**Rotary axis with tailstock for small CNC routers**

**Who and why**
- A chain of engraving and model workshops runs its own routers and repairs them itself. It needs a fourth axis to machine round work.
- Volume: 2,000 kits a year.

**Work and loads**
- Turns work at 25 rpm with 17 N m steady and 22 N m peak.
- Carries 3 kg in the chuck alone, 10 kg held at both ends.
- 80 mm four-jaw chuck, centring from one key position. Grips 3 to 60 mm bar and stands 40 N m on its key.
- Tailstock centre takes 180 N along the axis, feeds at least 35 mm by hand and locks anywhere.

**Accuracy**
- Lost motion at the chuck: 15 arcminutes at most.
- Gripped bar runs true within 0.1 mm.
- Chuck and centre agree in height within 0.2 mm, without shims at the customer.

**Size and mass**
- Work up to 120 mm across turns clear of the table.
- Nothing stands over 130 mm above the table.
- Headstock: at most 170 mm along the axis and 200 mm across.
- Whole kit: at most 8 kg.

**Must fit**
- Table slots 80 mm apart, M8 bolts.
- The same NEMA 23 stepper as on the routers' other axes: 57 x 76 mm, 1.89 N m, 4.2 A, 8 mm keyed shaft.
- Existing 36 V step-and-direction driver.

**Environment and repair**
- Wood dust, aluminium chips and coolant mist, indoors.
- Motor and chuck come off without opening the drive.
- Bearings and seals are standard trade sizes.

**Maker**
- A machine-accessory shop. It has no gear-hobbing or gear-grinding machines, and assembles by hand.

The designer's answer:

**What the loads ask for**

1. **Reduction.** 22 N m from a 1.89 N m motor needs 22 / 1.89 = 11.6:1 before losses. At 25 rpm, 20:1 turns the motor at 500 rpm.
2. **Side load.** 10 kg held at both ends can rest almost wholly on one end, so I size chuck and centre for 100 N each.

**Getting 20:1 into 170 mm**

3. **Worm drive, motor across the axis.**
   - An in-line reducer loses on length. Spindle flange, chuck and jaws take 76 mm and the motor 76 mm, which leaves 18 mm for gears and bearings.
   - One belt stage at 12:1, with 15 teeth of 3 mm pitch on the motor, needs a 172 mm pulley. That breaks the height limit.
   - The worm headstock is 150 mm long and 180 mm across.
4. **Worm below the wheel.** It runs in the oil. Above the wheel, the 60 mm motor flange would reach 68 + 30 + 30 = 128 mm, 2 mm under the limit.
5. **Bought worm set.** The shop can neither hob nor grind gears, so a matched pair comes in: two starts, 40 teeth, module 1.1, 30 mm centres, a hardened worm and a bronze wheel.
   - Creeping at an estimated 60% efficiency: 1.89 x 20 x 0.6 = 22.7 N m.
   - At 500 rpm the motor gives an estimated 1.4 N m: 1.4 x 20 x 0.7 = 19.6 N m.
   - A looser set with 0.15 mm backlash would turn 23 arcminutes at the chuck, 8 too many. This pair is ordered with 0.03 to 0.05 mm at exact centres. Bores held to ±0.02 mm and the bearings' fits put the centres within about ±0.04 mm, which adds up to 2 x tan 20° x 0.04 = 0.03 mm. That makes 0.08 mm at most, and each gearbox is measured for it.
6. **Bearings.** The tooth force is 22 / 0.022 = 1,000 N.
   - Two 16005 bearings, 36 mm apart at their middles, carry wheel and chuck. With 100 N at the jaw tips the front one takes 100 x 130 / 36 = 361 N, plus about 600 N from the teeth, their side forces included. Its static rating is above 4 kN.
   - The worm runs in a 61904 and a 6201. A picked shim at each cover removes end float.
7. **Housing.** Gear housing, bearing cover and motor flange are die-cast in A380. At 2,000 a year that suits thin ribbed walls, and machining is left to seats, joint faces and threads.

**One height for chuck and centre**

8. **68 mm centre height.** The gearbox foot lies 57 mm below the axis and the plate is 11 mm thick. Swing over the table is 136 mm. The head plate ends behind the chuck's face and the tail plate starts behind the centre's tip, so neither reduces it.
9. **Few sizes in the stack.** Head plate and housing make one side; tail plate, riser and quill housing the other. Each is held to ±0.02 mm, so together they differ by at most 5 x 0.02 = 0.10 mm. Dowels line each unit up with its plate. A kit's two risers are faced at one setting and stay together.

**A chuck released from the back**

10. **Spindle.** A forged and turned C45 spindle slides into the ductile-iron hub, is keyed there, and is drawn home by one M8 bolt at the back. 100 N at the jaw tips bends its 14 mm shank with 8 N m, about 30 MPa. Tripled for the sharp shoulder, that is 90 MPa; C45 endures about 200 MPa.
11. **Scroll and bevel pinion.** Separate jaw screws would not centre from one key position. Seven pinion teeth drive 22 on the scroll, whose spiral moves all four jaws 5 mm a turn.
12. **Two jaw sets.** The jaw teeth are curved to the spiral, so a jaw cannot simply be turned round. The first set grips 2 to 24 mm, the reverse set 23 to 67 mm. From jaw 1 to jaw 4 the teeth sit a quarter pitch further out each time; dots match jaw to guide.
13. **Materials.**
    - The body is quenched and tempered 42CrMo4, not GJS-600 iron, because its centre boss hangs on four pillars of about 27 mm² between the guides.
    - The scroll is 450 HB wear steel cut at final hardness, so no quench distorts the spiral.
    - Jaws are 42CrMo4, milled, hardened and ground. The pinion is case-hardened 16MnCr5.

**A centre that slides, then locks**

14. **Plain iron sleeve.** Ball bushings would bear neither the clamp's side thrust nor the quill's keyway. The 20 mm sleeve guides 48.5 mm of the 19.97 mm quill at full reach.
15. **Feed.** A captive left-hand M10 screw makes clockwise feed the centre outward. Travel is 40 mm, ended by a dog screw in a closed keyway. The 180 N goes through the screw's collar and a bronze bush into the rear cap: 90 N on each M5 screw, whose proof load is 8 kN.
16. **Dead centre.** At 25 rpm a 5 mm centre hole rubs at only 6.5 mm/s, so no live bearing is needed.
17. **Extruded 6063 block and risers.** Sawn lengths need machining only at faces and holes.

**Cable**

18. One four-core lead leaves under the motor's back and ends in a keyed plug. The motor stands still, so the lead needs no guiding.

**Making**

- Die-cast, then machined: housing, cover, motor flange.
- Milled: plates, rear cap, jaws.
- Turned, then milled, drilled or ground as needed: hub, spindle (forged first), chuck body, scroll, pinion, quill, sleeve, centre, feed screw.
- Extruded, sawn and milled: risers, quill housing.
- Cast and turned: handwheel.
- Bought: motor, worm set, bearings, seals, keys, dowels, clamp lever, stop relay, fasteners.

**Assembly**

1. Fit the chuck-side bearing, the wheel on its hub, the second bearing, and the cover with its shim.
2. Screw the worm into mesh. Fit end bearing, circlips, cap and seals. Measure the gap, pick the worm shim, fit the motor flange. Hold the worm and rock the hub: a worm set with over 0.08 mm of play at the teeth is changed. Fill with oil.
3. Set the gearbox on its dowels and bolt it down. Add the motor.
4. Put jaws, scroll, pinion, lock pin and cover into the chuck. Bolt it to the spindle and draw the spindle into the hub.
5. Press the sleeve, with wiper and pad, into the block. Add quill, dog screw, lever, feed screw, cap and handwheel. Screw the block to risers and plate.

**Service**

- Four M5 screws free the motor; the input seal keeps the oil in.
- The M8 bolt frees chuck and spindle together.

**Check against the brief**

| Target | Verdict |
|---|---|
| 17 N m at 25 rpm, 22 N m peak | Peak missed by 2.4 N m at 25 rpm; may the buyer's heaviest cuts turn slower? To be tested: 19.6 and 22.7 N m on estimated efficiencies, so the peak has only 3% in hand, and that when creeping; the worm set's own rating must come from its maker |
| 3 kg and 10 kg | Met by calculation; 3 kg centred 150 mm beyond the jaws loads spindle and bearings less than 100 N at their tips |
| 80 mm chuck, 3 to 60 mm | Met: 2 to 67 mm with both jaw sets |
| 40 N m on the key | To be tested: the body's pillars reach an estimated 360 MPa. GJS-600 iron yields near 370 MPa, and broken pillars free the work, so the body is quenched and tempered 42CrMo4, which yields near 650 MPa but mills more slowly. The key's 8 mm square twists at 375 MPa, so its 42CrMo4 must be quenched and tempered too, to a yield of 900 MPa; the pinion's teeth are still to be worked out |
| Centre: 180 N, 35 mm, locks | Load met by calculation; 40 mm travel; clamp hold to be tested |
| Lost motion 15 arcminutes | To be tested: the worm set's backlash, at most 0.08 mm as fitted, is 12.5 arcminutes at 22 mm radius; whether play at the spindle and motor keys stays within the other 2.5 is not yet known. That is 0.005 mm at the spindle key, which must fit without play |
| Run-out 0.1 mm | To be tested; if it fails, the jaws need a last grinding pass in the chuck |
| Height match 0.2 mm | Not shown: 0.10 mm by stack, 0.06 mm quill tilt at full reach and 0.04 mm at the jaw tips from the bearing cover's 0.03 mm play use up the limit. The cover needs a closer fit |
| Swing 120 mm, height 130 mm | Met: 136 mm; 116 mm with the lever upright |
| Headstock 170 x 200 mm | Met: 150 x 180 mm |
| 8 kg | Met: 6.6 kg estimated, 6.9 kg with the stop relay |
| Table, motor, driver | Table met: 9.5 mm holes 80 mm apart. Motor met: 38.1 mm pilot, 47.14 mm screw square; the driver's socket must match the four-pole plug, and whether the driver signals a dropout is to be checked |
| Dust and mist | Gearbox sealed, quill wiped at the front; chuck, motor and feed screw to be tested |
| Motor and chuck removal | Met |
| Standard bearings and seals | Met: 16005, 61904, 6201; seals 25 x 47 x 7 and 20 x 30 x 7 |

**Trade-offs and open points**

- The worm centres are fixed, so wear adds to the lost motion and cannot be adjusted out. 0.016 mm of it uses up the 2.5 arcminutes in hand, so the pair's life is to be tested and worn pairs replaced.
- The worm does not surely lock itself and there is no brake. The motor must stay energised while cutting. So each kit brings a mains-fed safety relay for the router's stop circuit. Its prompt contacts halt the cutter and the step pulses; its delayed ones cut the driver's power. The workshop times its cutter's run-down, sets the delay longer and tries the stop before the first cut.
- If the driver drops out, the cutter must halt too, and that need is missed. A fault output on the driver could trip the stop relay. If the buyer's driver has none, another way to sense the lost holding current has to be worked out.
- At an estimated 8 kN total grip and friction of 0.2, the chuck holds 22 N m only on bar above about 28 mm. Thinner bar slips first. That stays open: the buyer must say what torque thin bar needs, or the chuck must grip harder.
- The jaws are ground singly, with no last pass in the assembled chuck. Run-out rests on the parts.
- The jaws have no outer stop. Wound past their range they come out, which is also how the sets are changed.
- The headstock's four table bolts lie partly under the spindle flange and chuck and need a spanner from the side.

The model below lacks anything to halt the cutter if the driver drops out. I release nothing until that, the bearing cover's fit and the key's heat treatment are put right and the buyer has answered on peak torque and thin bar.

design.py (build123d, millimetres) builds the pieces and their assembly, and ends with product, the parts list, where each made piece names the folder of its shop programs. Its other words: bodies: what moves as one, the first standing still; joins: how the copies of a body hold; joints: a tree, each at 0 in the pose drawn; after: joints that move first; holds_by: the pair that keeps a setting, or hand, or load; stops: copies that meet at the end of a range; couples: gears, screws, belts and cables; cables: drawn only; order: each copy with the way it comes from, and how far; show: about six seconds of the product at work; stands: false if it is held, hung or bolted down; mounted: what a wall, door or bench holds; comes_out: pulls right out; beside: lies by the product; carries: the load of its use; yearly: how many are made in a year; spec: the ratings, loads, sizes and flows of such a product; drives: what moves each axis; tools: tool points with their payload; tolerances: datums, sizes and fits that matter, by piece. Part 1 of 3:

FILE: design.py
"""Worm-driven CNC rotary axis with an 80 mm four-jaw chuck, its tailstock, key and reverse jaws."""
from functools import cache
from math import acos, atan2, cos, degrees, hypot, pi, radians, sin, sqrt, tan

from build123d import *


# ---- Layout: x along the A axis, the gearbox's middle at x = 0, the motor toward -y
CENTRE_HEIGHT = 68
HEIGHT_BAND = 0.02  # plus or minus, on each size that adds up to a centre height
TAIL_X = 208.5
CHUCK_TURN = 14
WHEEL_TURN = 18
LEVER_TURN = 35
LEAD_IN = 0.5
DRAFT = 1
CORE_DRAFT = 2
CAST_STOCK = 0.4
PITCH = {2.5: 0.45, 4: 0.7, 5: 0.8, 6: 1, 8: 1.25, 10: 1.5}
CLEAR = {2.5: 2.9, 4: 4.5, 5: 5.5, 6: 6.6, 8: 9}

# ---- Base plates
PLATE_W = 98
TABLE_HOLE, TABLE_Y = 9.5, 40
SINK_D, SINK_DEPTH = 11, 6.5  # counterbores from below
HEAD_PLATE_X = (-29, 91)
HEAD_TABLE_X = (42.5, 77.5)
REBATE_X, REBATE_Y, REBATE_DEPTH, REBATE_R = 34.5, -45.5, 3.5, 4.5  # clears the motor flange
TAIL_PLATE_L, TAIL_PLATE_T, TAIL_TABLE_X = 90, 10, 30
FOOT_DOWEL, FOOT_DOWEL_Y, RISER_DOWEL, RISER_DOWEL_Y = (4, 10), 36, (5, 50), 11  # ISO 2338; they set each axis in line with its plate
DOWEL_FIT, DOWEL_REACH, DOWEL_LEAD_IN = 0.02, 3.5, 0.3  # tight in the plate, free in what stands on it
DOWEL_DEPTH = DOWEL_REACH + 1

# ---- Gear housing, NMRV030 pattern, about the A axis
WORM_DROP = 30  # plus or minus 0.02, bored at one clamping with the wheel's seats
BOX_HALF, BOX_FOOT = 40, 57
HEAD_PLATE_T = CENTRE_HEIGHT - BOX_FOOT
WALL_IN, WALL_OUT, WALL_INSET, WALL_CORNER = 14.5, 16, 2, 5
LUG_X, LUG_L, LUG_T = 28, 18.5, 5.5
RAIL_X, RAIL_INSET, RAIL_T, BEAD_X = 24.5, 1.5, 3, 18
SLOT_X, SLOT_Y, SLOT_LOW, SLOT_W = 22, 27, 44, 6.6
NUT_STOP = (16.8, 9, 6)  # keeps a foot nut from turning
FIN_X = (-9.3, -3.1, 3.1, 9.3)
FIN_T, FIN_HALF, FIN_TOP, FIN_LOW, FIN_CORNER = 1.4, 34.5, 38, 4, 5
DRUM_R, ROOM_R, ROOM_X = 29.5, 25.8, 13  # the wheel's room
TUBE_R, BARREL_R, BARREL_Y = 19.3, 22, -25
WEB_DROPS = (47.2, 13.4)  # blends the worm's tube into the walls
INPUT_Y = -44
JOINT_X, PAD_X, SIDE_X = 26, 29, 31.5
SIDE_SPIGOT, SIDE_PCD, SIDE_BOSS_R, EAR_R = 55, 65, 29, 5  # NMRV030 side face: 55 h8, and toward the chuck 4 x M6 on 65
BOSS_BLEND = 3
SIDE_THREAD = 7.5
COVER_R, COVER_SEAT, COVER_X = 30, 54, 14
COVER_THREAD, COVER_SINK_D, COVER_SINK = 6, 8, 1
FLANGE_PCR, FLANGE_ANGLES, FLANGE_THREAD, FLANGE_EAR_R = 24.5, (90, 210, 330), 8.5, 5
EAR_CORE, RIB_DRAFT, WAIST_X = (3.8, 3, 12.5), 0.7, 15.2
PLUG_Y, PLUG_BOSS_R, PLUG_L, PLUG_CORE = 35, 7, 10, (6.3, 5.7, 8)
PLUG_RING = (8.2, 11.5, 1)
EAR_BLEND = ((3, 28), (6.5, 23), (12, 17.5))  # from the upper flange ear down into the barrel, across and above the worm's axis

# ---- Bearings (bore, outside, width), seals and their places
OUT_BEARING, IN_BEARING, END_BEARING = (25, 47, 8), (20, 37, 9), (12, 32, 10)
OUT_SEAL, IN_SEAL, END_CAP = (25, 47, 7), (20, 30, 7), (32, 7)
OUT_BEARING_X, IN_BEARING_Y, END_BEARING_Y = 14, -39, 20
SHOULDER_X = OUT_BEARING_X + OUT_BEARING[2]
SEAL_X = SIDE_X - OUT_SEAL[2]
WEB_D = 42.5
IN_SEAT_Y = IN_BEARING_Y + IN_BEARING[2] + 0.5
SHIM_T = 0.3  # each shim is picked 0.02 over its measured gap, so that its cover's screws preload the bearings
CLIP_T, CLIP_GROOVE_D, CLIP_GROOVE_W = 1.2, 33.7, 1.3  # DIN 472, 32 mm bore
CLIP_Y = END_BEARING_Y + END_BEARING[2]
SUPPORT_RING = (12, 18, 1.2)  # DIN 988, between the worm's shoulder and the end bearing
CORD, GLAND_W, GLAND_DEPTH = 1.5, 2, 1.2
COVER_GLAND_X, FLANGE_GLAND_Z = 20, 12.4
SEAT_FIT, PRESS_FIT, SHRINK_FIT, SLIP_FIT, CENTRING_FIT = 0.01, 0.03, 0.05, 0.03, 0.01

# ---- Worm set, 20:1, right hand, lead angle 7.8 degrees: a gear maker's matched pair for 30 mm centres
MODULE, STARTS, WHEEL_TEETH, PRESSURE_ANGLE, TIP_CLEARANCE = 1.1, 2, 40, 20, 0.2
BACKLASH = 0.08  # the most as fitted, all of it off the wheel: 12.5 arcminutes at the chuck
WHEEL_PITCH_D = MODULE * WHEEL_TEETH
WHEEL_D, WHEEL_W, WHEEL_BORE = WHEEL_PITCH_D + 3 * MODULE, 12, 28
WORM_PITCH_D = 2 * WORM_DROP - WHEEL_PITCH_D
WORM_D, WORM_ROOT = WORM_PITCH_D + 2 * MODULE, WORM_PITCH_D - 2 * (MODULE + TIP_CLEARANCE)
THROAT_R, WORM_LEAD = WORM_PITCH_D / 2 - MODULE, pi * MODULE * STARTS
WORM_HALF, WORM_ENDS = 12, (-51, 32.5)
WORM_COLLAR_D, WORM_COLLAR_END, WORM_BODY_D, WORM_NECK_D = 23, -27, 16, 13.3  # the neck passes under the wheel's throat
WORM_BORE, WORM_BORE_DEPTH, WORM_KEYWAY_TO, WORM_KEYWAY_L = 9, 21, 5.9, 18  # 9 H7 with a DIN 6885 3 mm keyway
SHAFT_CLIP_T, SHAFT_GROOVE_D, SHAFT_GROOVE_W = 1, 11.5, 1.1  # DIN 471, 12 mm shaft
HUB_BORE, HUB_LAND, HUB_RELIEF_D, HUB_KEYWAY_TO = 14, 21, 16, 9.3  # 14 H7 with a DIN 6885 5 mm keyway
HUB_COLLAR_D, HUB_COLLAR_W, HUB_STEP_D = 32, 3, 27.6
KEY_W, KEY_SUNK, WHEEL_KEY_L, WHEEL_KEYWAY_TO = 5, 3, 10, 16.3
SPINDLE_KEY_L, SPINDLE_KEY_X = 32, 5

# ---- Motor, NEMA 23, and its flange
MOTOR_Y, MOTOR_W, MOTOR_L, MOTOR_EAR_T, MOTOR_FLAT, MOTOR_SCALLOP_R = -55, 57, 76, 5, 35, 5.5
MOTOR_HOLES, MOTOR_HOLE_D, MOTOR_PILOT, MOTOR_PILOT_L = 47.14, 5.2, 38.1, 1.6
MOTOR_SHAFT, MOTOR_SHAFT_L, MOTOR_KEY_W, MOTOR_KEY_L, MOTOR_KEY_SUNK = 8, 21, 3, 14, 1.4  # a 3 mm key as the motor is sold
MOTOR_SEAMS, MOTOR_TIE, MOTOR_EYE_D, MOTOR_EDGE = (11, 63), (25, 15.5), 13, 0.5
ROTOR_D, OUTLET, OUTLET_Z = 38, (12, 6, 8), -64
FLANGE_W, FLANGE_T, FLANGE_CORNER = 60, 9, 5
FLANGE_PAD, FLANGE_END = INPUT_Y - MOTOR_Y, IN_BEARING_Y - SHIM_T - MOTOR_Y
FLANGE_RECESS, FLANGE_SEAL_Z, FLANGE_LIP_D, FLANGE_RELIEF_D = 2, 13, 25, 32.5
FLANGE_SINK_D, FLANGE_SINK, FLANGE_POCKET = 9, 5.5, (21.5, 27, 5.5)
DRAIN_R, DRAIN, DRAIN_DEPTH, DRAIN_ANGLES = 26.9, (4, 7), 1.5, (0, 180, 270)  # notches that open past the motor's sides

# ---- Spindle
CHUCK_D, CHUCK_X, BACKPLATE_T, SPINDLE_NECK_D = 80, 46, 10, 24
RECESS_D, RECESS_DEPTH, MOUNT_PCD, MOUNT_ANGLES, MOUNT_THREAD = 55, 3, 66, (82, 202, 322), 10  # K12-80 plain back
END_WASHER_D, END_WASHER_T, LOCK_WASHER = 20, 4, (8.4, 13, 0.8)  # the washer lies sunk in the hub
SPINDLE_END, SPINDLE_THREAD = END_WASHER_T + 1 - SIDE_X, 10.2

# ---- Chuck, from its back face
CHUCK_L, CHUCK_BORE, CHUCK_EDGE = 50, 16, 1
CAVITY_Z, BOSS_D, BOSS_Z = 37.4, 28, 7.5
GUIDE_W, GUIDE_NECK, GUIDE_FLOOR, RIB_Z = 12, 7.2, 34, (40, 46.5)
PINION_ANGLE, PINION_Z, PINION_D, PILOT_D = 45, 20, 20, 6.5
PINION_TIP, PINION_HEAD, PINION_GROOVE, PINION_GROOVE_D = 10.5, (27.6, 38.5), (31, 35.3), 16
SOCKET, SOCKET_PILOT, SOCKET_DEPTH, SOCKET_PILOT_DEPTH, SOCKET_SINK_D = 8.1, 8.3, 8, 10, 10.5
PIN_AT, PIN_D, PIN_L, PIN_HEAD_L, PIN_SUNK, PIN_SLOT = (33.15, -10.2), 4.1, 26, 6, 0.5, (1, 1.5)
LID_Z, LID_HUB_D, LID_NOTCH, LID_PCR, LID_ANGLES, LID_THREAD = 3.5, 34, 7.5, 11.5, (105, 225, 345), 6.1
LID_SCREW_D, LID_HEAD_D, LID_SINK_D = 2.5, 5.6, 5.7  # ISO 10642
# Scroll and its 22:7 bevel gears
SCROLL_D, SCROLL_BACK, SCROLL_FACE, SCROLL_TOP, SCROLL_PLAY = 54.8, 28, 34.5, 37.3, 0.03
SPIRAL_PITCH, SPIRAL_START, SPIRAL_ARCS, RIDGE_W = 5, 15.5, 19, 2.4  # the ridge runs out on the rim
BEVEL_MODULE, PINION_TEETH, CROWN_TEETH, BEVEL_TOE = 2.5, 7, 22, 18.6
BEVEL_HEEL = BEVEL_MODULE * CROWN_TEETH / 2
PINION_ADDENDUM, PINION_THICKNESS, CROWN_ADDENDUM, CROWN_APEX = 0.85, 1.66, 0.75, 1.52  # in modules; the pinion has the thicker teeth
CROWN_VEE, CROWN_ROOT_R, BEVEL_PRESSURE = 60, 0.75, 31

# ---- Jaws, from the nose and from the teeth's tips
JAW_L, JAW_W, JAW_NECK, JAW_LAND, JAW_END_R = 32, 11.96, 7, 1.8, 20
JAW_Z, JAW_ROOT, JAW_GROOVE = 35, 2.5, (4.98, 11.52)
JAW_STEPS, JAW_LEVELS = (10.5, 21.5), (18, 24.5, 31)
STEP_R, REVERSE_STEP_R = (12, 22), (24, 34)
SERRATION_W, SERRATION_DEPTH, SERRATION_Z, NOSE_SERRATION_Z = 1.8, 1, (0.4, 3.7), (16, 21, 26)
JAW_TEETH, FIRST_TOOTH, TOOTH_W, TOOTH_OUTER_R, TOOTH_INNER_R = 5, 0.75 * SPIRAL_PITCH, 2.4, 13, 28
JAW_OPEN, JAW_RANGE = 9, (1, 12)  # the nose's radius: diameters 2 to 24, and 23 to 67 in the reverse jaws, each jaw on two teeth or more
MARK_D, MARK_PITCH, JAW_MARK_X, JAW_MARK_DEPTH, GUIDE_MARK_R = 1.2, 2.2, 30.3, 0.2, 38  # one to four dots match each jaw to its guide
SPARE_AT = ((145, -96), (192, -98), (139.5, -151), (190.5, -148))

# ---- Chuck key
KEY_D, KEY_L, KEY_CONE, KEY_TIP_D, KEY_SQUARE, KEY_LEAD_IN = 14, 60, (39, 49), 10.2, 8, 2
BAR_D, BAR_L, BAR_Z, BAR_KNURL = 7, 95, 9, 10
KEY_AT = (70, -110)

# ---- Quill housing, SC20LUU pattern, about the quill's axis
BLOCK_L, BLOCK_FOOT_W, BLOCK_W, BLOCK_FOOT, BLOCK_STEP = 96, 54, 50, 20, (-10.5, -8)
BLOCK_SHOULDER, RIDGE_TOP, RIDGE_HALF = 14, 20.5, (15, 8)
BLOCK_HOLE_X, BLOCK_HOLE_Y, BLOCK_THREAD, BLOCK_SINK_D = 35, 20, 14, 7
BLOCK_BORE, BLOCK_CLIP_X, CLAMP_X = 32, -46.3, 1.5
SLEEVE_BORE, SLEEVE_L, WIPER = 20, 92.5, (20, 28, 4)  # one plain bore guides the quill and takes the clamp's thrust
SLEEVE_X = BLOCK_CLIP_X + CLIP_GROOVE_W
RISER_W, RISER_L, RISER_H = 20, 50, CENTRE_HEIGHT - BLOCK_FOOT - TAIL_PLATE_T
TEE_MOUTH, TEE_W, TEE_DEPTHS, TEE_CORNER, RISER_PORT = 8.5, 14.5, (3.5, 7.5, 12.5), 0.5, 6
CAP_W, CAP_H, CAP_T, CAP_SCREW_Y, CAP_THREAD = 50, 30, 10, 20.5, 8
CAP_SINK_D, CAP_SINK, BUSH_BORE, BUSH_D, BUSH_FLANGE_D, BUSH_FLANGE_T = 21, 4, 12, 15, 20, 1
BUSH_L = CAP_T - CAP_SINK

# ---- Quill and feed
QUILL_D, QUILL_L, QUILL_OUT, QUILL_RANGE = 19.97, 95.5, 18, (-18, 22)
QUILL_NOSE_D, QUILL_NOSE_L = 19.93, 28  # relieved where the centre's press fit swells it
QUILL_THREAD, QUILL_BORE, QUILL_SOCKET, QUILL_SOCKET_L, QUILL_KEYWAY_W, QUILL_KEYWAY_DEPTH = 18, 10.5, 12, 24, 3.6, 2.8
CENTRE_D, CENTRE_L, CENTRE_GAP, CENTRE_SHANK_L, CENTRE_ANGLE, CENTRE_TIP_D = 15, 26, 1, 24, 60, 0.6
FEED_D, FEED_TIP, FEED_RELIEF, FEED_COLLAR_D, FEED_COLLAR_T, FEED_PLAY = 10, -58, (8, 3.15), 18, 3, 0.1  # left hand: clockwise feeds the centre
FEED_JOURNAL_D, FEED_JOURNAL_END = BUSH_BORE - 0.05, CAP_T + FEED_PLAY
TAIL_D, TAIL_END, TAIL_RELIEF = 8, 35, (6.2, 2)
FEED_WASHER, NUT_T = (8.4, 16, 1.6), 6.8
HANDWHEEL_BORE, FEED_KEY_W, FEED_KEY_L, FEED_KEY_SUNK, FEED_KEYWAY_TO = 6.5, 2, 12, 1.2, 4.25  # DIN 6885 2 mm key; the nut passes over its seat
DOG_D, DOG_L, DOG_POINT_D, DOG_POINT_L, DOG_TIP_R = 5, 20, 3.5, 2.5, 7.5
PAD_D, PAD_L, PAD_HOLE = 6.2, 5.5, 6.4

# ---- Handwheel, from its hub's face, and clamp lever
HANDWHEEL_D, RIM_D, RIM_Z = 67, 10, 20
WHEEL_HUB_D, WHEEL_HUB_L, NAVE_D, NAVE_L, SET_SCREW_Z = 25, 9, 29, 17, 4.5
SPOKES, SPOKE_ROOT, SPOKE_TIP = 4, (10, 12.5, 12, 7), (27.5, 20, 8.5, 6)  # radius, height, width, thickness
STUD_L, LEVER_TURNS, LEVER_HUB_D, LEVER_HUB_L, LEVER_REACH, LEVER_RISE = 20, 9, 14, 18, 48, 29


# ---------------------------------------------------------------- shared geometry
def polar(r, angle):
    return r * cos(radians(angle)), r * sin(radians(angle))


def corners(x, y):
    return [(-x, -y), (x, -y), (x, y), (-x, y)]


def slope(length, angle=DRAFT):
    return length * tan(radians(angle))


def stepped(start, steps, inside=False, edge=LEAD_IN):
    """(r, z) along a shaft or bore of steps (diameter, end), with a lead-in on each edge."""
    way, points = -1 if inside else 1, []
    for k, (d, end) in enumerate(steps):
        r = d / 2
        before = min(edge, way * (r - steps[k - 1][0] / 2)) if k else edge
        after = min(edge, way * (r - steps[k + 1][0] / 2)) if k + 1 < len(steps) else edge
        points += [(r - way * before, start), (r, start + before)] if before > 0 else [(r, start)]
        points += [(r, end - after), (r - way * after, end)] if after > 0 else [(r, end)]
        start = end
    return [p for k, p in enumerate(points) if not k or abs(p[0] - points[k - 1][0]) + abs(p[1] - points[k - 1][1]) > 1e-6]


def outline(points, plane=Plane.XY):
    with BuildSketch(plane, mode=Mode.PRIVATE) as sketch:
        with BuildLine():
            Polyline(*points, close=True)
        make_face()
    return sketch.sketch


def section(outer, inner=None, plane=Plane.XZ):
    """Half section of a round piece between two runs of (r, z); solid if there is no inner one."""
    return outline([*outer, *(inner or [(0, outer[0][1]), (0, outer[-1][1])])[::-1]], plane)


ABOUT_X = Plane((0, 0, 0), x_dir=(0, 1, 0), z_dir=(0, 0, -1))
ABOUT_WORM = Plane.XY.offset(-WORM_DROP)
WORM_AXIS = Axis((0, 0, -WORM_DROP), (0, 1, 0))


def tap_drill(d):
    return round(d - PITCH[d] + 0.01, 1)


def tap_depth(d, thread):
    """thread is the length that the screw engages."""
    return round(thread + 1.5 * PITCH[d] + 0.05, 1)


def drill_depth(d, thread):
    return round(tap_depth(d, thread) + 1.5 * PITCH[d] + 0.05, 1)


def drill_point(d):
    return d / 2 / tan(radians(70))


@cache
def drilled(d, depth):
    """A blind hole along -z."""
    with BuildPart(mode=Mode.PRIVATE) as hole:
        revolve(outline([(0, 0), (d / 2, 0), (d / 2, -depth), (0, -depth - drill_point(d))], Plane.XZ), Axis.Z)
    return hole.part


@cache
def tapped(d, thread):
    """A blind tapped hole along -z."""
    with BuildPart(mode=Mode.PRIVATE) as hole:
        Cylinder(d / 2, tap_depth(d, thread), align=(Align.CENTER, Align.CENTER, Align.MAX))
        add(drilled(tap_drill(d), drill_depth(d, thread)))
    return hole.part


@cache
def dowel_hole(d):
    """A blind reamed hole along -z, with its lead-in."""
    with BuildPart(mode=Mode.PRIVATE) as hole:
        add(drilled(d + DOWEL_FIT, DOWEL_DEPTH))
        Cone(d / 2, d / 2 + DOWEL_LEAD_IN, DOWEL_LEAD_IN, align=TOP)
    return hole.part


def rod(d, start, end, mode=Mode.ADD):
    """A cylinder between two points, added to or cut from the piece in hand."""
    way = Vector(end) - Vector(start)
    add(Solid.make_cylinder(d / 2, way.length, Plane(start, z_dir=way)), mode=mode)


def keyseat(length, width, plane):
    with BuildSketch(plane, mode=Mode.PRIVATE) as sketch:
        SlotOverall(length, width, rotation=90)
    return sketch.sketch


def beside(distance, z):
    """A plane that looks along +x (or -x if the distance is negative), its y along the piece's axis."""
    side = 1 if distance > 0 else -1
    return Plane((distance, 0, z), x_dir=(0, side, 0), z_dir=(side, 0, 0))


def involute(base, r):
    angle = acos(min(base / r, 1))
    return degrees(tan(angle) - angle)


BOTTOM = (Align.CENTER, Align.CENTER, Align.MIN)
TOP = (Align.CENTER, Align.CENTER, Align.MAX)


# ---------------------------------------------------------------- base plates
HEAD_TABLE_HOLES = [(x, y) for x in HEAD_TABLE_X for y in (-TABLE_Y, TABLE_Y)]
FOOT_HOLES = corners(SLOT_X, SLOT_Y)
TAIL_TABLE_HOLES = corners(TAIL_TABLE_X, TABLE_Y)
BLOCK_HOLES = corners(BLOCK_HOLE_X, BLOCK_HOLE_Y)
FOOT_DOWELS = corners(SLOT_X, FOOT_DOWEL_Y)[::2]
RISER_DOWELS = corners(BLOCK_HOLE_X, RISER_DOWEL_Y)[2:]


def base_plate(x0, x1, thick, table_holes, screw_holes, dowel, dowel_holes):
    with BuildPart(mode=Mode.PRIVATE) as plate:
        with Locations(((x0 + x1) / 2, 0)):
            Box(x1 - x0, PLATE_W, thick, align=BOTTOM)
        chamfer(plate.edges().group_by(Axis.Z)[-1], LEAD_IN)
        with Locations(*[(x, y, thick) for x, y in table_holes]):
            CounterSinkHole(TABLE_HOLE / 2, TABLE_HOLE / 2 + LEAD_IN / 2, counter_sink_angle=90)
        with Locations(*[Location((x, y, 0), (180, 0, 0)) for x, y in screw_holes]):
            CounterBoreHole(CLEAR[6] / 2, SINK_D / 2, SINK_DEPTH)
        with Locations(*[(x, y, thick) for x, y in dowel_holes]):
            CounterSinkHole((dowel - DOWEL_FIT) / 2, dowel / 2 + DOWEL_LEAD_IN, counter_sink_angle=90)
    return plate.part


def make_head_plate():
    with BuildPart() as plate:
        add(base_plate(*HEAD_PLATE_X, HEAD_PLATE_T, HEAD_TABLE_HOLES, FOOT_HOLES, FOOT_DOWEL[0], FOOT_DOWELS))
        with BuildSketch(Plane.XY.offset(HEAD_PLATE_T)):
            with Locations((REBATE_X, REBATE_Y)):
                RectangleRounded(PLATE_W, 4 * REBATE_R, REBATE_R, align=(Align.MAX, Align.MAX))
        extrude(amount=-REBATE_DEPTH, mode=Mode.SUBTRACT)
    return plate.part


def make_tail_plate():
    with BuildPart() as plate:
        add(base_plate(-TAIL_PLATE_L / 2, TAIL_PLATE_L / 2, TAIL_PLATE_T, TAIL_TABLE_HOLES, BLOCK_HOLES, RISER_DOWEL[0], RISER_DOWELS))
    return plate.part


# ---------------------------------------------------------------- gearbox
SIDE_HOLES = [polar(SIDE_PCD / 2, a) for a in range(0, 360, 90)]
FACED_R = SIDE_PCD / 2 + EAR_R + 1
FLANGE_SCREWS = [polar(FLANGE_PCR, a) for a in FLANGE_ANGLES]
MOTOR_SCREWS = corners(MOTOR_HOLES / 2, MOTOR_HOLES / 2)
CORE_MEET_X = (SHOULDER_X + SEAL_X) / 2


def cored(r, start, end):
    """A cored seat that is widest at its start."""
    return [(r, start), (r - slope(abs(end - start), CORE_DRAFT), end)]


WHEEL_CORE = [*cored(COVER_SEAT / 2 - CAST_STOCK / 2, -JOINT_X - CAST_STOCK, 0.5 - COVER_X), *cored(ROOM_R, 0.5 - COVER_X, ROOM_X),
              *cored(OUT_BEARING[1] / 2 - CAST_STOCK / 2, ROOM_X, SHOULDER_X - CAST_STOCK), (WEB_D / 2 + 0.1, SHOULDER_X - CAST_STOCK), (WEB_D / 2, CORE_MEET_X)]
SEAL_CORE = [*cored(OUT_SEAL[1] / 2 - CAST_STOCK / 2, SIDE_X + CAST_STOCK, SEAL_X + CAST_STOCK), (WEB_D / 2 + 0.1, SEAL_X + CAST_STOCK), (WEB_D / 2, CORE_MEET_X)]
INPUT_CORE = [*cored(IN_BEARING[1] / 2 - CAST_STOCK / 2, INPUT_Y - CAST_STOCK, IN_SEAT_Y - CAST_STOCK), (END_BEARING[1] / 2 - 0.2, IN_SEAT_Y - CAST_STOCK), (END_BEARING[1] / 2 - 1.3, 0)]
END_CORE = [(END_BEARING[1] / 2 - 0.2, BOX_HALF + CAST_STOCK), (END_BEARING[1] / 2 - 1.3, 0)]


def crowned_plate(x0, x1, lean0, lean1, half, low, top, corner, crown=0):
    """A fin or wall across x that thins from y = crown toward both ends; lean: the draft of each face."""
    with BuildPart(mode=Mode.PRIVATE) as plate:
        with BuildSketch(Plane.YZ) as shape:
            add(outline([(-half, low), (crown, low - slope(half)), (half, low), (half, top - slope(half)), (crown, top), (-half, top - slope(half))]))
            fillet([v for v in shape.vertices() if abs(v.X) > half - 0.1 and (v.Y > top - corner or v.Y < -WORM_DROP)], corner)
        extrude(amount=BOX_HALF, both=True)
        plan = [(x0, -half - 1), (x0 - slope(half, lean0), crown), (x0, half + 1), (x1, half + 1), (x1 + slope(half, lean1), crown), (x1, -half - 1)]
        extrude(outline(plan), amount=2 * BOX_FOOT, both=True, mode=Mode.INTERSECT)
    return plate.part


def lug_slot(at, way):
    """A screw slot, open toward +x, through a lug whose outer face looks along way."""
    plane = Plane(at, x_dir=(1, 0, 0), z_dir=way)
    with BuildSketch(plane, mode=Mode.PRIVATE) as slot:
        with BuildLine():
            side = polar(SLOT_W / 2, 90 + CORE_DRAFT)
            mouth = (LUG_X - SLOT_X + 1, side[1] + slope(LUG_X - SLOT_X + 1 - side[0], CORE_DRAFT))
            Polyline(side, mouth, (mouth[0], -mouth[1]), (side[0], -side[1]))
            ThreePointArc((side[0], -side[1]), (-SLOT_W / 2, 0), side)
        make_face()
    return slot.sketch


def waist(reach=2 * BOX_HALF):
    """The room between the two frames, which widens from the parting line toward both ends."""
    with BuildPart(mode=Mode.PRIVATE) as room:
        for crown, way in ((0, 1), (BARREL_Y, -1)):
            side = [(WAIST_X + slope(abs(y - crown), RIB_DRAFT), y) for y in (-reach, crown, reach)]
            extrude(outline([*side, *[(-x, y) for x, y in side[::-1]]], ABOUT_WORM), amount=reach + 10, dir=(0, 0, way))
    return room.part


@cache
def housing_frame():
    """One side of the housing: rails, corner lugs, feet and wall."""
    foot, back = BOX_FOOT + CAST_STOCK, WAIST_X - 0.1
    with BuildPart(mode=Mode.PRIVATE) as frame:
        for inset, reach in ((RAIL_INSET, RAIL_X), (RAIL_INSET / 2, BEAD_X)):
            with BuildSketch(Plane.YZ.offset(back)):
                with Locations((0, (BOX_HALF - BOX_FOOT) / 2)):
                    Rectangle(2 * (BOX_HALF - inset), BOX_HALF + BOX_FOOT - 2 * inset)
                    RectangleRounded(2 * (BOX_HALF - RAIL_INSET - RAIL_T), BOX_HALF + BOX_FOOT - 2 * (RAIL_INSET + RAIL_T), WALL_CORNER, mode=Mode.SUBTRACT)
            extrude(amount=reach - back, taper=CORE_DRAFT if reach == RAIL_X else DRAFT)
        for sy in (-1, 1):
            for sz, edge in ((1, BOX_HALF), (-1, foot)):
                thick = LUG_T + (CAST_STOCK if sz < 0 else 0)
                arms = [(0, 0), (LUG_L, 0), (LUG_L, thick), (LUG_T, thick), (LUG_T, LUG_L), (0, LUG_L)]
                with BuildSketch(Plane.YZ.offset(back)) as lug:
                    add(outline([(sy * (BOX_HALF - u), sz * (edge - v)) for u, v in arms[::sy * sz]]))
                    fillet(lug.vertices(), 1)
                extrude(amount=LUG_X - back, dir=(1, 0, 0), taper=DRAFT)
        for sy in (-1, 1):
            for at, way in (((SLOT_X, sy * SLOT_Y, BOX_HALF), (0, 0, 1)), ((SLOT_X, sy * SLOT_Y, -foot), (0, 0, -1)), ((SLOT_X, sy * BOX_HALF, SLOT_Y), (0, sy, 0))):
                extrude(lug_slot(at, way), amount=LUG_T + 1, both=True, mode=Mode.SUBTRACT)
        extrude(lug_slot((SLOT_X, BOX_HALF, -SLOT_LOW), (0, 1, 0)), amount=LUG_T + 1, both=True, mode=Mode.SUBTRACT)
        add(waist(), mode=Mode.SUBTRACT)
        reach, wide, high = NUT_STOP
        with Locations(*[(WALL_OUT - 0.1, y, LUG_T - BOX_FOOT - 1) for y in (-SLOT_Y, SLOT_Y)]):
            Box(reach - WALL_OUT + 0.1, wide, high + 1, align=(Align.MIN, Align.CENTER, Align.MIN))
        wall = (WALL_IN, WALL_OUT, DRAFT, 0, BOX_HALF - WALL_INSET)
        with Locations((0, 0, -WORM_DROP)):
            above = Box(4 * BOX_HALF, 4 * BOX_HALF, 2 * BOX_HALF, align=BOTTOM, mode=Mode.PRIVATE)
        add(crowned_plate(*wall, WALL_INSET - BOX_FOOT, BOX_HALF - WALL_INSET + 0.5, WALL_CORNER) & above)
        add(crowned_plate(*wall, WALL_INSET - BOX_FOOT + 0.5, BOX_HALF - WALL_INSET, WALL_CORNER, BARREL_Y) - above)
        # Boss for a lower flange screw
        x, z = FLANGE_SCREWS[2]
        boss = [(EAR_R - 0.3, INPUT_Y - CAST_STOCK), (EAR_R - 0.3, LUG_T - BOX_HALF + 1)]
        with BuildSketch(Plane.YZ.offset(WALL_OUT - 2)):
            with Locations(((boss[0][1] + boss[1][1]) / 2, z - WORM_DROP)):
                RectangleRounded(boss[1][1] - boss[0][1], 2 * EAR_R, 1)
        extrude(amount=x + EAR_R - WALL_OUT + 2, taper=DRAFT)
    return frame.part


def side_boss(start, end, radius):
    """A drafted boss about the A axis, with four ears."""
    way = 1 if end > start else -1
    with BuildPart(mode=Mode.PRIVATE) as boss:
        revolve(section([(radius + BOSS_BLEND, start), (radius + slope(abs(end - start)), start + way * BOSS_BLEND), (radius, end)], plane=ABOUT_X), Axis.X)
        for y, z in SIDE_HOLES:
            with Locations(Plane((start, y, z), z_dir=(way, 0, 0))):
                Cone(EAR_R + slope(abs(end - start)), EAR_R, abs(end - start), align=BOTTOM)
    return boss.part


@cache
def housing_casting():
    with BuildPart(mode=Mode.PRIVATE) as casting:
        add(housing_frame())
        mirror(about=Plane.YZ)
        rod(2 * DRUM_R, (-WALL_OUT + 1, 0, 0), (WALL_OUT - 1, 0, 0))
        for x in FIN_X:
            add(crowned_plate(x - FIN_T / 2, x + FIN_T / 2, RIB_DRAFT, RIB_DRAFT, FIN_HALF, FIN_LOW, FIN_TOP, FIN_CORNER))
        tube = [(BARREL_R - slope(BARREL_Y - INPUT_Y), INPUT_Y - CAST_STOCK), (BARREL_R, BARREL_Y), (TUBE_R + slope(BOX_HALF - BARREL_Y, RIB_DRAFT), BARREL_Y + 2), (TUBE_R, BOX_HALF + CAST_STOCK)]
        revolve(section(tube, plane=ABOUT_WORM), WORM_AXIS)
        add(crowned_plate(-WALL_IN - 0.4, WALL_IN + 0.4, 0, 0, BOX_HALF - WALL_INSET - 0.5, -WEB_DROPS[0], -WEB_DROPS[1], 1, BARREL_Y))
        with Locations(Plane((0, BARREL_Y, FLANGE_PCR - WORM_DROP), z_dir=(0, -1, 0))):
            Cone(FLANGE_EAR_R + 0.5, FLANGE_EAR_R, BARREL_Y - INPUT_Y + CAST_STOCK, align=BOTTOM)
        for y, rise in ((INPUT_Y - CAST_STOCK, 0), (BARREL_Y - 2, 0.6)):
            with BuildSketch(Plane.XZ.offset(-y)):
                with BuildLine():
                    arcs = [[(side * x, z + rise - WORM_DROP) for x, z in EAR_BLEND] for side in (-1, 1)]
                    for arc in arcs:
                        ThreePointArc(*arc)
                    for end in (0, 2):
                        Line(arcs[0][end], arcs[1][end])
                make_face()
        loft(ruled=True)
        with Locations(Plane((0, -BARREL_Y, 0), z_dir=(0, 1, 0))):
            Cone(PLUG_BOSS_R + 0.5, PLUG_BOSS_R, PLUG_Y + BARREL_Y + CAST_STOCK, align=BOTTOM)
        add(side_boss(-WALL_OUT, -JOINT_X - CAST_STOCK, COVER_R))
        add(side_boss(WALL_OUT, PAD_X + CAST_STOCK, SIDE_BOSS_R))
        revolve(section([(SIDE_SPIGOT / 2 + CAST_STOCK + 0.1, PAD_X), (SIDE_SPIGOT / 2 + CAST_STOCK, SIDE_X + CAST_STOCK)], plane=ABOUT_X), Axis.X)
        for core in (WHEEL_CORE, SEAL_CORE):
            revolve(section(core, plane=ABOUT_X), Axis.X, mode=Mode.SUBTRACT)
        for core in (INPUT_CORE, END_CORE):
            revolve(section(core, plane=ABOUT_WORM), WORM_AXIS, mode=Mode.SUBTRACT)
        for (wide, narrow, depth), y, z, way in ((EAR_CORE, INPUT_Y - CAST_STOCK, FLANGE_PCR - WORM_DROP, 1), (PLUG_CORE, PLUG_Y + CAST_STOCK, 0, -1)):
            with Locations(Plane((0, y, z), z_dir=(0, way, 0))):
                Cone(wide / 2, narrow / 2, depth, align=BOTTOM, mode=Mode.SUBTRACT)
    return casting.part


def mouth(d, z, way):
    """The lead-in of a bore that opens at z toward way."""
    return [(d / 2 + LEAD_IN, z + way), (d / 2 + LEAD_IN, z), (d / 2, z - way * LEAD_IN)]


def make_gear_housing():
    clip_end = CLIP_Y + CLIP_T
    with BuildPart() as housing:
        add(housing_casting())
        # Feet
        with Locations((0, 0, -BOX_FOOT)):
            Box(2 * BOX_HALF, 3 * BOX_HALF, 2, align=TOP, mode=Mode.SUBTRACT)
        with Locations(*[Location((x, y, -BOX_FOOT), (180, 0, 0)) for x, y in FOOT_DOWELS]):
            add(dowel_hole(FOOT_DOWEL[0]), mode=Mode.SUBTRACT)
        # Cover side: joint face, cover seat, front bearing seat
        revolve(section([(FACED_R, -JOINT_X), (FACED_R, -JOINT_X - 1)], plane=ABOUT_X), Axis.X, mode=Mode.SUBTRACT)
        revolve(section([*mouth(COVER_SEAT, -JOINT_X, -1), (COVER_SEAT / 2, 0.5 - COVER_X)], plane=ABOUT_X), Axis.X, mode=Mode.SUBTRACT)
        revolve(section([*mouth(OUT_BEARING[1], ROOM_X, -1), (OUT_BEARING[1] / 2, SHOULDER_X)], plane=ABOUT_X), Axis.X, mode=Mode.SUBTRACT)
        with Locations(*[Plane((-JOINT_X, y, z), z_dir=(-1, 0, 0)) for y, z in SIDE_HOLES]):
            add(tapped(4, COVER_THREAD), mode=Mode.SUBTRACT)
        # Chuck side: pad, spigot, seal seat
        revolve(outline([(FACED_R, PAD_X), (SIDE_SPIGOT / 2, PAD_X), (SIDE_SPIGOT / 2, SIDE_X), (0, SIDE_X), (0, SIDE_X + 1), (FACED_R, SIDE_X + 1)], ABOUT_X), Axis.X, mode=Mode.SUBTRACT)
        revolve(section([*mouth(OUT_SEAL[1], SIDE_X, 1), (OUT_SEAL[1] / 2, SEAL_X)], plane=ABOUT_X), Axis.X, mode=Mode.SUBTRACT)
        with Locations(*[Plane((PAD_X, y, z), z_dir=(1, 0, 0)) for y, z in SIDE_HOLES]):
            add(tapped(6, SIDE_THREAD), mode=Mode.SUBTRACT)
        # Worm bore, its two faces and the circlip's groove
        with Locations(Plane((0, INPUT_Y, -WORM_DROP), z_dir=(0, -1, 0))):
            Cylinder(BOX_HALF, 1, align=BOTTOM, mode=Mode.SUBTRACT)
        rod(2 * TUBE_R + 1, (0, BOX_HALF, -WORM_DROP), (0, BOX_HALF + 1, -WORM_DROP), Mode.SUBTRACT)
        bore = [*mouth(IN_BEARING[1], INPUT_Y, -1), (IN_BEARING[1] / 2, IN_SEAT_Y), (END_BEARING[1] / 2, IN_SEAT_Y), *mouth(END_BEARING[1], BOX_HALF, 1)[::-1]]
        revolve(section(bore, plane=ABOUT_WORM), WORM_AXIS, mode=Mode.SUBTRACT)
        rod(CLIP_GROOVE_D, (0, clip_end - CLIP_GROOVE_W, -WORM_DROP), (0, clip_end, -WORM_DROP), Mode.SUBTRACT)
        for x, z in FLANGE_SCREWS:
            with Locations(Plane((x, INPUT_Y, z - WORM_DROP), z_dir=(0, -1, 0))):
                add(tapped(5, FLANGE_THREAD), mode=Mode.SUBTRACT)
        # Oil plug
        rod(2 * PLUG_BOSS_R + 1, (0, PLUG_Y, 0), (0, PLUG_Y + 1, 0), Mode.SUBTRACT)
        rod(8, (0, PLUG_Y, 0), (0, ROOM_R - 3, 0), Mode.SUBTRACT)
    return housing.part


COVER_OUT = [*stepped(COVER_X, [(COVER_SEAT - SLIP_FIT, JOINT_X)])[:-2], ((COVER_SEAT - SLIP_FIT) / 2, JOINT_X)]
COVER_BORE = stepped(COVER_X, [(OUT_BEARING[1], SHOULDER_X + SHIM_T), (WEB_D, SEAL_X), (OUT_SEAL[1], SIDE_X)], inside=True)


@cache
def cover_casting():
    with BuildPart(mode=Mode.PRIVATE) as casting:
        with BuildSketch(Plane.XY.offset(JOINT_X - CAST_STOCK)):
            Circle(COVER_R)
            with Locations(*SIDE_HOLES):
                Circle(EAR_R + 0.2)
            fillet([v for v in vertices() if abs(Vector(v.X, v.Y).length - COVER_R) < 1e-3 and abs(v.Y) > 1e-3], 2)
        extrude(amount=PAD_X - JOINT_X + 2 * CAST_STOCK, taper=CORE_DRAFT)
        seat, spigot = COVER_SEAT / 2 + CAST_STOCK, SIDE_SPIGOT / 2 + CAST_STOCK
        revolve(section([(seat, COVER_X - CAST_STOCK), (seat + 0.3, JOINT_X), (spigot + 0.2, PAD_X), (spigot, SIDE_X + CAST_STOCK)]), Axis.Z)
        r, web, middle = OUT_BEARING[1] / 2 - CAST_STOCK, WEB_D / 2 - CAST_STOCK, CORE_MEET_X
        core = [(r, COVER_X - CAST_STOCK), (r - 0.5, SHOULDER_X), (web + 0.2, SHOULDER_X), (web, middle), (web + 0.2, SEAL_X + CAST_STOCK), (r - 0.5, SEAL_X + CAST_STOCK), (r, SIDE_X + CAST_STOCK)]
        revolve(section(core), Axis.Z, mode=Mode.SUBTRACT)
    return casting.part


def make_bearing_cover():
    with BuildPart() as cover:
        add(cover_casting())
        turned = [*COVER_OUT, (FACED_R, JOINT_X), (FACED_R, PAD_X), (SIDE_SPIGOT / 2, PAD_X), (SIDE_SPIGOT / 2, SIDE_X - LEAD_IN), (SIDE_SPIGOT / 2 - LEAD_IN, SIDE_X)]
        revolve(section(turned, COVER_BORE), Axis.Z, mode=Mode.INTERSECT)
        add(gland(COVER_SEAT, COVER_GLAND_X), mode=Mode.SUBTRACT)
        with Locations(*[(x, y, PAD_X) for x, y in SIDE_HOLES]):
            CounterBoreHole(CLEAR[4] / 2, COVER_SINK_D / 2, COVER_SINK, depth=PAD_X - JOINT_X)
    return cover.part


def gland(d, z):
    """The groove of an O-ring in a spigot of diameter d."""
    with BuildPart(mode=Mode.PRIVATE) as groove:
        revolve(section([(d / 2 + 1, z), (d / 2 + 1, z + GLAND_W)], [(d / 2 - GLAND_DEPTH, z), (d / 2 - GLAND_DEPTH, z + GLAND_W)]), Axis.Z)
    return groove.part


FLANGE_SPIGOT = IN_BEARING[1] - SLIP_FIT
FLANGE_BORE = stepped(0, [(MOTOR_PILOT + 0.05, FLANGE_RECESS), (IN_SEAL[1], FLANGE_SEAL_Z), (FLANGE_LIP_D, FLANGE_END - 1), (FLANGE_RELIEF_D, FLANGE_END)], inside=True, edge=0.3)


@cache
def flange_casting():
    inner, outer, depth = FLANGE_POCKET
    with BuildPart(mode=Mode.PRIVATE) as casting:
        with BuildSketch(Plane.XY.offset(-CAST_STOCK)):
            RectangleRounded(FLANGE_W, FLANGE_W, FLANGE_CORNER)
        extrude(amount=FLANGE_T + CAST_STOCK, taper=DRAFT * 1.5)
        lean = slope(depth, 2 * CORE_DRAFT)
        revolve(outline([(inner, -CAST_STOCK), (outer, -CAST_STOCK), (outer - lean, depth), (inner + lean, depth)], Plane.XZ), Axis.Z, mode=Mode.SUBTRACT)
        for x, y in FLANGE_SCREWS:
            with Locations((x, y, -CAST_STOCK)):
                boss = Cone(FLANGE_SINK_D / 2 + 2, FLANGE_SINK_D / 2 + 2 + lean, depth + 1, align=BOTTOM, mode=Mode.PRIVATE)
            add(boss & Cylinder(outer + 1, 2 * FLANGE_T, mode=Mode.PRIVATE))
            with Locations((x, y, -CAST_STOCK)):
                Cone(FLANGE_SINK_D / 2 - CAST_STOCK, FLANGE_SINK_D / 2 - CAST_STOCK - lean, FLANGE_SINK, align=BOTTOM, mode=Mode.SUBTRACT)
        with BuildSketch(Plane.XY.offset(-CAST_STOCK)):
            with Locations(*[Location(polar(DRAIN_R, angle), angle) for angle in DRAIN_ANGLES]):
                RectangleRounded(*DRAIN, 1)
        extrude(amount=DRAIN_DEPTH + CAST_STOCK, taper=2 * CORE_DRAFT, mode=Mode.SUBTRACT)
        with Locations((0, 0, FLANGE_T)):
            Cone(BARREL_R + 0.2, BARREL_R, FLANGE_PAD - FLANGE_T + CAST_STOCK, align=BOTTOM)
            with Locations(*FLANGE_SCREWS):
                Cone(EAR_R, EAR_R - 0.2, FLANGE_PAD - FLANGE_T + CAST_STOCK, align=BOTTOM)
        spigot = FLANGE_SPIGOT / 2 + CAST_STOCK
        revolve(section([(spigot + 0.2, FLANGE_PAD), (spigot, FLANGE_END + CAST_STOCK)]), Axis.Z)
        pilot, seal, lip = MOTOR_PILOT / 2 - CAST_STOCK, IN_SEAL[1] / 2 - CAST_STOCK, FLANGE_LIP_D / 2 - CAST_STOCK
        core = [(pilot, -CAST_STOCK), (pilot - 0.2, FLANGE_RECESS - CAST_STOCK), (seal, FLANGE_RECESS - CAST_STOCK), (seal - 0.6, FLANGE_SEAL_Z - CAST_STOCK),
                (lip, FLANGE_SEAL_Z - CAST_STOCK), (lip - 0.3, FLANGE_END + CAST_STOCK)]
        revolve(section(core), Axis.Z, mode=Mode.SUBTRACT)
    return casting.part


def make_motor_flange():
    """NEMA 23 face: pilot 38.1, four M5 on a 47.14 square."""
    with BuildPart() as flange:
        add(flange_casting())
        turned = [(FLANGE_W, 0), (FLANGE_W, FLANGE_PAD), (FLANGE_SPIGOT / 2, FLANGE_PAD), (FLANGE_SPIGOT / 2, FLANGE_END - 0.3), (FLANGE_SPIGOT / 2 - 0.3, FLANGE_END)]
        revolve(section(turned, FLANGE_BORE), Axis.Z, mode=Mode.INTERSECT)
        add(gland(IN_BEARING[1], FLANGE_GLAND_Z), mode=Mode.SUBTRACT)
        with Locations(*[Location((x, y, 0), (180, 0, 0)) for x, y in FLANGE_SCREWS]):
            CounterBoreHole(CLEAR[5] / 2, FLANGE_SINK_D / 2, FLANGE_SINK)
        with Locations(*MOTOR_SCREWS):
            Hole(2.5)
    return flange.part


WORM_SHOULDER = END_BEARING_Y - SUPPORT_RING[2]
WORM_INPUT = stepped(WORM_ENDS[0], [(IN_BEARING[0] + SEAT_FIT, IN_BEARING_Y + IN_BEARING[2]), (WORM_COLLAR_D, WORM_COLLAR_END), (WORM_BODY_D, -WORM_HALF)])[:-2]
WORM_MIDDLE = [(WORM_BODY_D / 2, -WORM_HALF), (WORM_D / 2, (WORM_D - WORM_BODY_D) / 2 - WORM_HALF), (WORM_D / 2, WORM_HALF - (WORM_D - WORM_NECK_D) / 2), (WORM_NECK_D / 2, WORM_HALF)]
WORM_FAR = [(WORM_NECK_D / 2, WORM_SHOULDER), ((END_BEARING[0] + SEAT_FIT) / 2, WORM_SHOULDER), *stepped(WORM_SHOULDER, [(END_BEARING[0] + SEAT_FIT, WORM_ENDS[1])])[2:]]


def thread_half(r):
    """Half the thickness of the worm's thread at radius r."""
    return pi * MODULE / 4 - slope(r - WORM_PITCH_D / 2, PRESSURE_ANGLE)


def make_worm():
    """Case-hardened, with ground flanks and journals."""
    flank = [(r, pi * MODULE / 2 - thread_half(r)) for r in (WORM_ROOT / 2, WORM_D / 2 + 0.3)]
    with BuildPart(mode=Mode.PRIVATE) as groove:
        with BuildLine() as turn:
            Helix(WORM_LEAD, WORM_LEAD, WORM_PITCH_D / 2)
        sweep(outline([*[(r, -z) for r, z in flank], *flank[::-1]], Plane.XZ), turn.line, is_frenet=True)
    with BuildPart(mode=Mode.PRIVATE) as threaded:
        revolve(section(WORM_MIDDLE), Axis.Z)
        for k in range(-3 * STARTS + 1, 2 * STARTS):
            add(Pos(0, 0, k * WORM_LEAD / STARTS) * groove.part, mode=Mode.SUBTRACT)
    with BuildPart() as worm:
        revolve(section([*WORM_INPUT, WORM_MIDDLE[0]]), Axis.Z)
        add(threaded.part)
        revolve(section([WORM_MIDDLE[-1], *WORM_FAR]), Axis.Z)
        revolve(section([(END_BEARING[0], CLIP_Y), (END_BEARING[0], CLIP_Y + SHAFT_GROOVE_W)], [(SHAFT_GROOVE_D / 2, CLIP_Y), (SHAFT_GROOVE_D / 2, CLIP_Y + SHAFT_GROOVE_W)]), Axis.Z, mode=Mode.SUBTRACT)
        with Locations(Location((0, 0, WORM_ENDS[0]), (180, 0, 0))):
            add(drilled(WORM_BORE, WORM_BORE_DEPTH), mode=Mode.SUBTRACT)
            Cone(WORM_BORE / 2, WORM_BORE / 2 + LEAD_IN, LEAD_IN, align=TOP, mode=Mode.SUBTRACT)
        with Locations((0, 0, WORM_ENDS[0])):
            Box(WORM_KEYWAY_TO, MOTOR_KEY_W, WORM_KEYWAY_L, align=(Align.MIN, Align.CENTER, Align.MIN), mode=Mode.SUBTRACT)
    return worm.part


HOB_R = WORM_D / 2 + TIP_CLEARANCE
GAP_LEVELS, GAP_HEIGHTS = 11, (0.01, 0.2, 0.55, 1, 1.5, 2.1, 2.7)


def wheel_flank(z, r, side):
    """The point at radius r and height z that the worm's thread sweeps furthest to one side of the gap on +x."""
    angles = []
    for k in range(-300, 301):
        x, y = polar(r, k / 10)
        reach = hypot(WORM_DROP - x, z)
        if reach <= HOB_R:
            advance = y - WORM_LEAD * atan2(z, WORM_DROP - x) / (2 * pi) - side * (thread_half(reach) + BACKLASH / 2)
            angles.append(k / 10 - degrees(2 * advance / WHEEL_PITCH_D))
    return polar(r, max(angles) if side > 0 else min(angles))


def make_worm_wheel():
    """Throated: its teeth wrap the worm and bear on it along lines."""
    with BuildPart(mode=Mode.PRIVATE) as gap:
        for k in range(GAP_LEVELS):
            z = (WHEEL_W + 0.2) * (k / (GAP_LEVELS - 1) - 0.5)
            root = WORM_DROP - sqrt(HOB_R ** 2 - z ** 2)
            with BuildSketch(Plane.XY.offset(z)):
                with BuildLine():
                    flanks = [[wheel_flank(z, root + height, side) for height in GAP_HEIGHTS] for side in (-1, 1)]
                    for flank in flanks:
                        Spline(*flank)
                    for end in (0, -1):
                        Line(flanks[0][end], flanks[1][end])
                make_face()
        loft()
    with BuildPart() as wheel:
        with BuildSketch(Plane.XZ):
            add(section(stepped(-WHEEL_W / 2, [(WHEEL_D, WHEEL_W / 2)], edge=0.3), stepped(-WHEEL_W / 2, [(WHEEL_BORE, WHEEL_W / 2)], inside=True), Plane.XY))
            with Locations((WORM_DROP, 0)):
                Circle(THROAT_R, mode=Mode.SUBTRACT)
        revolve(axis=Axis.Z)
        with PolarLocations(0, WHEEL_TEETH, 180 / WHEEL_TEETH):
            add(gap.part, mode=Mode.SUBTRACT)
        Box(WHEEL_KEYWAY_TO, KEY_W, WHEEL_W, align=(Align.MIN, Align.CENTER, Align.CENTER), mode=Mode.SUBTRACT)
    return wheel.part


HUB_OUT = stepped(-SIDE_X, [(OUT_BEARING[0] + SEAT_FIT, -OUT_BEARING_X), (HUB_STEP_D, -WHEEL_W / 2 - HUB_COLLAR_W), (HUB_COLLAR_D, -WHEEL_W / 2),
                            (WHEEL_BORE + SHRINK_FIT, WHEEL_W / 2 + 0.5), (HUB_STEP_D, OUT_BEARING_X), (OUT_BEARING[0] + SEAT_FIT, SIDE_X)])
HUB_IN = stepped(-SIDE_X, [(END_WASHER_D + 0.2, END_WASHER_T - SIDE_X), (HUB_BORE, SIDE_X)], inside=True)


def make_wheel_hub():
    with BuildPart() as hub:
        revolve(section(HUB_OUT, HUB_IN), Axis.Z)
        Cylinder(HUB_RELIEF_D / 2, 2 * (SIDE_X - HUB_LAND), mode=Mode.SUBTRACT)
        Box(HUB_KEYWAY_TO, KEY_W, 2 * SIDE_X, align=(Align.MIN, Align.CENTER, Align.CENTER), mode=Mode.SUBTRACT)
        extrude(keyseat(WHEEL_KEY_L, KEY_W, beside(WHEEL_BORE / 2 - KEY_SUNK, 0)), amount=KEY_W, mode=Mode.SUBTRACT)
    return hub.part


SPINDLE_OUT = stepped(SPINDLE_END, [(HUB_BORE - CENTRING_FIT, SIDE_X), (SPINDLE_NECK_D, CHUCK_X - BACKPLATE_T), (CHUCK_D, CHUCK_X), (RECESS_D - CENTRING_FIT, CHUCK_X + RECESS_DEPTH)])
MOUNT_HOLES = [polar(MOUNT_PCD / 2, a) for a in MOUNT_ANGLES]

def make_spindle():
    with BuildPart() as spindle:
        revolve(section(SPINDLE_OUT), Axis.Z)
        with Locations(*[(x, y, CHUCK_X) for x, y in MOUNT_HOLES]):
            Hole(CLEAR[6] / 2, BACKPLATE_T)
        with Locations(Location((0, 0, SPINDLE_END), (180, 0, 0))):
            add(tapped(8, SPINDLE_THREAD), mode=Mode.SUBTRACT)
        extrude(keyseat(SPINDLE_KEY_L, KEY_W, beside(HUB_BORE / 2 - KEY_SUNK, SPINDLE_KEY_X)), amount=KEY_W, mode=Mode.SUBTRACT)
    return spindle.part


WASHER_OUT = stepped(0, [(END_WASHER_D, END_WASHER_T)], edge=0.3)


def make_end_washer():
    with BuildPart() as washer:
        revolve(section(WASHER_OUT), Axis.Z)
        Hole(CLEAR[8] / 2)
    return washer.part


# ---------------------------------------------------------------- chuck
CHUCK_OUT = [(CHUCK_D / 2 - LEAD_IN, 0), (CHUCK_D / 2, LEAD_IN), (CHUCK_D / 2, CHUCK_L - CHUCK_EDGE), (CHUCK_D / 2 - CHUCK_EDGE, CHUCK_L)]
CHUCK_IN = [(RECESS_D / 2 + LEAD_IN, 0), (RECESS_D / 2, LEAD_IN), (RECESS_D / 2, CAVITY_Z), ((BOSS_D - SCROLL_PLAY) / 2, CAVITY_Z), ((BOSS_D - SCROLL_PLAY) / 2, BOSS_Z + LEAD_IN),
            ((BOSS_D - SCROLL_PLAY) / 2 - LEAD_IN, BOSS_Z), (CHUCK_BORE / 2, BOSS_Z), (CHUCK_BORE / 2, CHUCK_L)]
LID_SCREWS = [polar(LID_PCR, a) for a in LID_ANGLES]
PIN_XY = tuple(Vector(PIN_AT).rotate(Axis.Z, PINION_ANGLE))[:2]
PIN_HOLE_DEPTH = PIN_SUNK + PIN_L + 1
GUIDE_MARKS = [polar(GUIDE_MARK_R - dot * MARK_PITCH, 90 * k) for k in range(4) for dot in range(k + 1)]


def make_chuck_body():
    half, neck = GUIDE_W / 2, GUIDE_NECK / 2
    guide = [(half, GUIDE_FLOOR), (half, RIB_Z[0]), (neck, RIB_Z[0]), (neck, RIB_Z[1]), (half, RIB_Z[1]), (half, CHUCK_L)]
    with BuildPart() as body:
        revolve(section(CHUCK_OUT, CHUCK_IN), Axis.Z)
        for plane in (Plane.XZ, Plane.YZ):
            extrude(outline([*guide, *[(-u, z) for u, z in guide[::-1]]], plane), amount=CHUCK_D, both=True, mode=Mode.SUBTRACT)
        with Locations(*[(x, y, GUIDE_FLOOR) for x, y in GUIDE_MARKS]):
            Cone(0, MARK_D / 2, MARK_D / 2, align=TOP, mode=Mode.SUBTRACT)
        rod(PINION_D, (*polar(BEVEL_TOE, PINION_ANGLE), PINION_Z), (*polar(CHUCK_D, PINION_ANGLE), PINION_Z), Mode.SUBTRACT)
        rod(PILOT_D, (0, 0, PINION_Z), (*polar(BEVEL_TOE, PINION_ANGLE), PINION_Z), Mode.SUBTRACT)
        with Locations(*[Location((x, y, 0), (180, 0, 0)) for x, y in MOUNT_HOLES]):
            add(tapped(6, MOUNT_THREAD), mode=Mode.SUBTRACT)
        with Locations(*[Location((x, y, BOSS_Z), (180, 0, 0)) for x, y in LID_SCREWS]):
            add(tapped(LID_SCREW_D, LID_THREAD), mode=Mode.SUBTRACT)
        with Locations(Location((*PIN_XY, 0), (180, 0, 0))):
            add(tapped(5, PIN_SUNK + PIN_HEAD_L), mode=Mode.SUBTRACT)
            add(drilled(tap_drill(5), PIN_HOLE_DEPTH), mode=Mode.SUBTRACT)
    return body.part


SPIRAL_STEP = 45  # the spiral is milled in arcs
SPIRAL_OFFSET = SPIRAL_PITCH / (2 * pi)
SCROLL_TURN = 360 * ((SPIRAL_START + SPIRAL_PITCH / 2 - JAW_OPEN - FIRST_TOOTH) % SPIRAL_PITCH) / SPIRAL_PITCH


def spiral_arc(k, offset=0):
    """Arc k of the eight-centre spiral, offset outward from the ridge's middle: start, middle, end, radius."""
    rise = SPIRAL_PITCH * SPIRAL_STEP / 360
    centre = Vector(polar(rise / 2 / sin(radians(SPIRAL_STEP / 2)), (k + 0.5) * SPIRAL_STEP + 90))
    r = SPIRAL_START + (k + 0.5) * rise + offset
    return (*[tuple(centre + Vector(polar(r, (k + part) * SPIRAL_STEP)))[:2] for part in (0, 0.5, 1)], r)


def bevel_height(r, modules):
    """Height, at radius r, of the crown's cone that lies so many modules behind its pitch cone."""
    return PINION_Z + r * (PINION_TEETH / 2 + modules) * BEVEL_MODULE / BEVEL_HEEL


CROWN_SLOPE = bevel_height(1, CROWN_APEX) - PINION_Z
CROWN_SPREAD = slope(1, CROWN_VEE / 2) / sqrt(1 - slope(CROWN_SLOPE, CROWN_VEE / 2) ** 2)
SCROLL_BACK_FACE = [(BOSS_D / 2 + LEAD_IN, SCROLL_BACK), (LID_HUB_D / 2 + 0.5, SCROLL_BACK), *[(r, bevel_height(r, -CROWN_ADDENDUM)) for r in (BEVEL_TOE, SCROLL_D / 2)]]
